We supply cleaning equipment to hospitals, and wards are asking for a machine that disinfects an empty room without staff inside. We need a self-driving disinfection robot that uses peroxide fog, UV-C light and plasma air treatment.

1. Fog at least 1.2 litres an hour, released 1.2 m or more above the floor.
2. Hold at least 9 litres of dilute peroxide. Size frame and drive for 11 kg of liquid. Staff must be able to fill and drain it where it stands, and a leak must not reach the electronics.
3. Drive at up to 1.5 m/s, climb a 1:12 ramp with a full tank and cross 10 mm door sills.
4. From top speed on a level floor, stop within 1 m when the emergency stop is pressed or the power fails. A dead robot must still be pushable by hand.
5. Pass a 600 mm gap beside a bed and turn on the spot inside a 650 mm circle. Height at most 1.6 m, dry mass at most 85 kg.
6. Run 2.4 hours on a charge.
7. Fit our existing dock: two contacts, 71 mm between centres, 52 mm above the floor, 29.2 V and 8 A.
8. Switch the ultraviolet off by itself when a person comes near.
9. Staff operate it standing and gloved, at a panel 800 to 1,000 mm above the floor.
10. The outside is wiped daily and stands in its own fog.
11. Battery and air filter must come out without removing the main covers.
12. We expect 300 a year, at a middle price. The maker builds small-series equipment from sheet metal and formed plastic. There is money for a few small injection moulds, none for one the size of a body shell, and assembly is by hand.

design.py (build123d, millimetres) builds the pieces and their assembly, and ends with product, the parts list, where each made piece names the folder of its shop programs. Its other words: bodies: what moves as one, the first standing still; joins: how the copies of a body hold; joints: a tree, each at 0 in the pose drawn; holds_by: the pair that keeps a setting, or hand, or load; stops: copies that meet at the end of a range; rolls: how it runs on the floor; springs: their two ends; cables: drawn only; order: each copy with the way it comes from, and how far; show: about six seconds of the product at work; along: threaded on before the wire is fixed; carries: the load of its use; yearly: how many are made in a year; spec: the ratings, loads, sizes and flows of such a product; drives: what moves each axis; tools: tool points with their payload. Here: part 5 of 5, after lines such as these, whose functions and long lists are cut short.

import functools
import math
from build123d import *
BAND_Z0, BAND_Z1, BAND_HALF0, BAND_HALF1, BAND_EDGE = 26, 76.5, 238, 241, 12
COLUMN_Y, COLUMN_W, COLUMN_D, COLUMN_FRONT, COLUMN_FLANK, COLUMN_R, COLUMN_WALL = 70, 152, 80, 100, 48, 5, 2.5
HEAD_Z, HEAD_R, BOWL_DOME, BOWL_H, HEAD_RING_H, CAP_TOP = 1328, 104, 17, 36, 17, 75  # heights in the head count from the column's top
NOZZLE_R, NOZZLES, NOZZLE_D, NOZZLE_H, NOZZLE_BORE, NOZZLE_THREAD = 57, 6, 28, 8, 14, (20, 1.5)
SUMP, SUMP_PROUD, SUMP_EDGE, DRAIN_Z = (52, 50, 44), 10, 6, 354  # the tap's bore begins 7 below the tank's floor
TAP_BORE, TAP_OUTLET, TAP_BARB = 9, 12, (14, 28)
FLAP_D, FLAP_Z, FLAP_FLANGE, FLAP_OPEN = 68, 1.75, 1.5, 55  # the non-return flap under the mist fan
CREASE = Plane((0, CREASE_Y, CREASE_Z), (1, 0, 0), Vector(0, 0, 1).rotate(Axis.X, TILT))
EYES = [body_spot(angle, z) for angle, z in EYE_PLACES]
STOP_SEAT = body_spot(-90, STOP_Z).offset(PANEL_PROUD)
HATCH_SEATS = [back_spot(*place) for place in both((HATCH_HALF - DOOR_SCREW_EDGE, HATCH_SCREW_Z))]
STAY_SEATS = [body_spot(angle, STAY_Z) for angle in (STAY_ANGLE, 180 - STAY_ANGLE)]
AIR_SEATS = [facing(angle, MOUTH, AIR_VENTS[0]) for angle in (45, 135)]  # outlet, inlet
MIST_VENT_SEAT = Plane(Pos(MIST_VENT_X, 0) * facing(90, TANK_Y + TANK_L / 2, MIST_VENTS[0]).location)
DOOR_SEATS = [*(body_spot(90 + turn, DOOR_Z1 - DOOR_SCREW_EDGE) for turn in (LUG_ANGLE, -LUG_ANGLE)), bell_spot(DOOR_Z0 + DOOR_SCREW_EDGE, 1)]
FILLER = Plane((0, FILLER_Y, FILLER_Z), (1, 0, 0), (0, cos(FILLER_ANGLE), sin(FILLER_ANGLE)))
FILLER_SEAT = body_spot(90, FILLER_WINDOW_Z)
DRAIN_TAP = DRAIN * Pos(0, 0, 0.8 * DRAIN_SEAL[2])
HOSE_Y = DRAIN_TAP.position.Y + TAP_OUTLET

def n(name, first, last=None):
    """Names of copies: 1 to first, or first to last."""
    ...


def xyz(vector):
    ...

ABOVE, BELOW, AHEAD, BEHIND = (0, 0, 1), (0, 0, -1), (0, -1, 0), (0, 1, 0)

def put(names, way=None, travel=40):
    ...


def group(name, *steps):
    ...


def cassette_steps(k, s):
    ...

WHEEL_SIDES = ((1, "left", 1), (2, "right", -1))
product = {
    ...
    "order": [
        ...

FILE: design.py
        group("basin", put("Mist basin-1"), put(["Overflow pipe-1", "Feed pipe-1"], BELOW, 100), put(["Basin valve-1", "Level switch-1"], BELOW), put(n("Basin nut", 2), ABOVE, 200),
              put("Atomizer-1", ABOVE, 200), put(n("Atomizer screw", 2), BELOW), put("Pump-1", BELOW)),
        group("mist unit", put("Tank lid-1"), put("Mist pipe-1", ABOVE), put(n("Cable gland", 2), ABOVE), put(["Flap valve-1", "Flap-1"], ABOVE), put(["Fan frame-1", "Fan rotor-1"], ABOVE), put(n("Mist fan screw", 4), ABOVE),
              put("Baffle-1", BELOW), put(n("Baffle screw", 2), BELOW), put("@basin", BELOW, 100), put(n("Basin screw", 6), BELOW)),
        put("@mist unit", ABOVE, 500),
        put(n("Rod washer", 4), ABOVE),
        put(n("Lid nut", 4), ABOVE),  # drawn down until the lid seats on the tank
        group("bell", put("Seam trim-1"), put("Bell shell-1", ABOVE, 560), *[put(lug, -seat.z_dir) for lug, seat in zip((*n("Upper door lug", 2), "Lower door lug-1"), DOOR_SEATS)],
              *[put(f"Door insert-{k}", seat.z_dir) for k, seat in enumerate(DOOR_SEATS, 1)], put(["Bell anchor-1", "Right bell anchor-1", *n("Bell foot", 2)], BELOW), put("Filler grommet-1", FILLER_SEAT.z_dir)),
        put("@bell", ABOVE, 1150),
        put(n("Anchor screw", 2), ABOVE, 150),
        {"put": ["Air filter-1"], "path": [[0, 0, 100], xyz(AIR_SEATS[1].z_dir * 80)]},
        put("Filler neck-1", FILLER.z_dir, 60),  # on PTFE tape, to 4 N m: four times what fingers give the cap
        put("Filler cap-1", FILLER.z_dir),
        put("Service door-1", BEHIND, 200),
        *[put(f"Door screw-{k}", seat.z_dir) for k, seat in enumerate(DOOR_SEATS, 1)],
        group("camera", put("Camera bezel-1"), put("Depth camera-1", BEHIND)),
        put("@camera", AHEAD, 60),
        group("upright light", put("Strip lens-1"), put("Upright LED strip-1", BEHIND)),
        put("@upright light", AHEAD, 60),
        put("Strip foot-1", AHEAD),
        group("cowl", put("Intake cowl-1"), put("Cowl tape-1", BEHIND)),
        put("@cowl", ABOVE, 600),
        put(n("Cowl screw", 2), ABOVE),
        *[group(f"stay {k}", put(f"Shell stay-{k}"), put(f"Clinch nut-{k}", -seat.z_dir, 15)) for k, seat in enumerate(STAY_SEATS, 1)],
        group("column", put("Column-1"), *[put([f"Seat pin-{k}", f"Small grommet-{k}"], (s, 0, 0), 60) for k, _, s in WHEEL_SIDES], put(n("Quartz pane", 2), ABOVE, 400), put("Top deck-1", BELOW),
              put(n("Column foot screw", 4), BELOW), put("Screen bracket-1", ABOVE), put("@stay 1", ABOVE), put("@stay 2", ABOVE), put(n("Lamp ballast", 2), ABOVE),
              put(n("Bracket screw", 13, 20), ABOVE), put(n("Unit screw", 13, 16), ABOVE)),
        put("@column", ABOVE, 560),
        put(n("Post screw", 17, 24), ABOVE),
        group("screen", put("Screen housing-1"), put(["Touchscreen-1", "Touchscreen face-1"], CREASE.z_dir), put("Top cover-1", -CREASE.z_dir), put(n("Screen standoff", 4), -CREASE.z_dir)),
        group("shoulder", put("Shoulder-1"), put("@screen", CREASE.z_dir), put(n("Screen screw", 4), -CREASE.z_dir), put("Column collar-1", ABOVE, 80), put("Collar seal-1", ABOVE)),
        group("upper shell", put("Upper shell-1"), *[put(f"Person sensor-{k}", -eye.z_dir) for k, eye in enumerate(EYES, 1)], put("@shoulder", CREASE.z_dir)),
        put("@upper shell", ABOVE, 850),
        *[put(f"Shell screw-{k}", seat.z_dir) for k, seat in enumerate(STAY_SEATS, 1)],
        group("face", put("Face panel-1"), put(["Stop button-1", "Stop button head-1"], STOP_SEAT.z_dir), put("Panel nut-2", -STOP_SEAT.z_dir), put("Status lamp-1", AHEAD)),
        put("@face", AHEAD, 80),
        *[step for k, _, s in WHEEL_SIDES for step in cassette_steps(k, s)],
        group("bowl", put("Head bowl-1"), put("Pipe seal-1", BELOW)),
        put("@bowl", ABOVE),
        put(n("Seal washer", 4), ABOVE, 60),
        put(n("Column screw", 4), ABOVE, 60),
        put("Head ring-1", ABOVE),
        group("cap", put("Head cap-1"), put("Cap seal-1", BELOW), put(n("Nozzle", NOZZLES + 1), ABOVE)),
        put("@cap", ABOVE, 60),
        put(n("Head screw", 6), BELOW, 200),
        group("drawer", put("Battery tray-1"), put(["Battery-1", "Wheel driver-1"], ABOVE), put(n("Pack screw", 4), BELOW), put(n("Bracket screw", 21, 24), ABOVE)),
        put("@drawer", BEHIND, 380),
        put(n("Tray screw", 2), ABOVE, 20),
        put("Battery hatch-1", BEHIND),
        *[put(f"Door screw-{k}", seat.z_dir) for k, seat in enumerate(HATCH_SEATS, 4)],
        put(n("Band standoff", 4), BELOW),
        group("band", put("Bottom band-1"), put("Charging insert-1", AHEAD), put(n("Charging contact", 2), AHEAD), put(n("Contact screw", 4), BEHIND),
              *[put(n(name, 2), BEHIND) for name in ("Ring terminal", "Terminal washer", "Terminal screw")]),
        put("@band", BELOW, 90),
        put(n("Band screw", 4), BELOW),
    ],
    "show": [
        {"light": True, "seconds": 0.5},
        {"move": {"roll": 700, "mist fan": 1800, "air fan": 1800}, "seconds": 2.5},
        {"move": {"mist fan": 3240, "air fan": 3240, **{f"castor {k} swivel": 180 for k in range(1, 5)}}, "seconds": 1.5, "steady": True},
        {"move": {"roll": 0, "mist fan": 5040, "air fan": 5040}, "seconds": 2},
    ],
    "spec": {
        "size": [2 * BAND_HALF1, None, HEAD_Z + CAP_TOP + NOZZLE_H],
        "grams": 75000,
        "volts": 24,
        "watts": 350,
        "run_hours": 2.4,
        "flows": [
            {"of": "air", "bar": 0.001, "in": xyz(MIST_VENT_SEAT.origin), "out": [0, COLUMN_Y, HEAD_Z + CAP_TOP], "open": {"flap": FLAP_OPEN}, "bore": 8},
            {"of": "air", "bar": 0.001, "in": xyz(AIR_SEATS[1].offset(10).origin), "out": xyz(AIR_SEATS[0].offset(10).origin), "bore": 4},
            {"of": "water", "bar": 0.03, "in": xyz((DRAIN_TAP * Pos(0, 0, -9)).position), "out": [TAP_BARB[1] - 3, HOSE_Y, DRAIN_Z], "open": {"drain tap": 90}, "shut": {"drain tap": 0}, "bore": 8},
        ],
    },
}
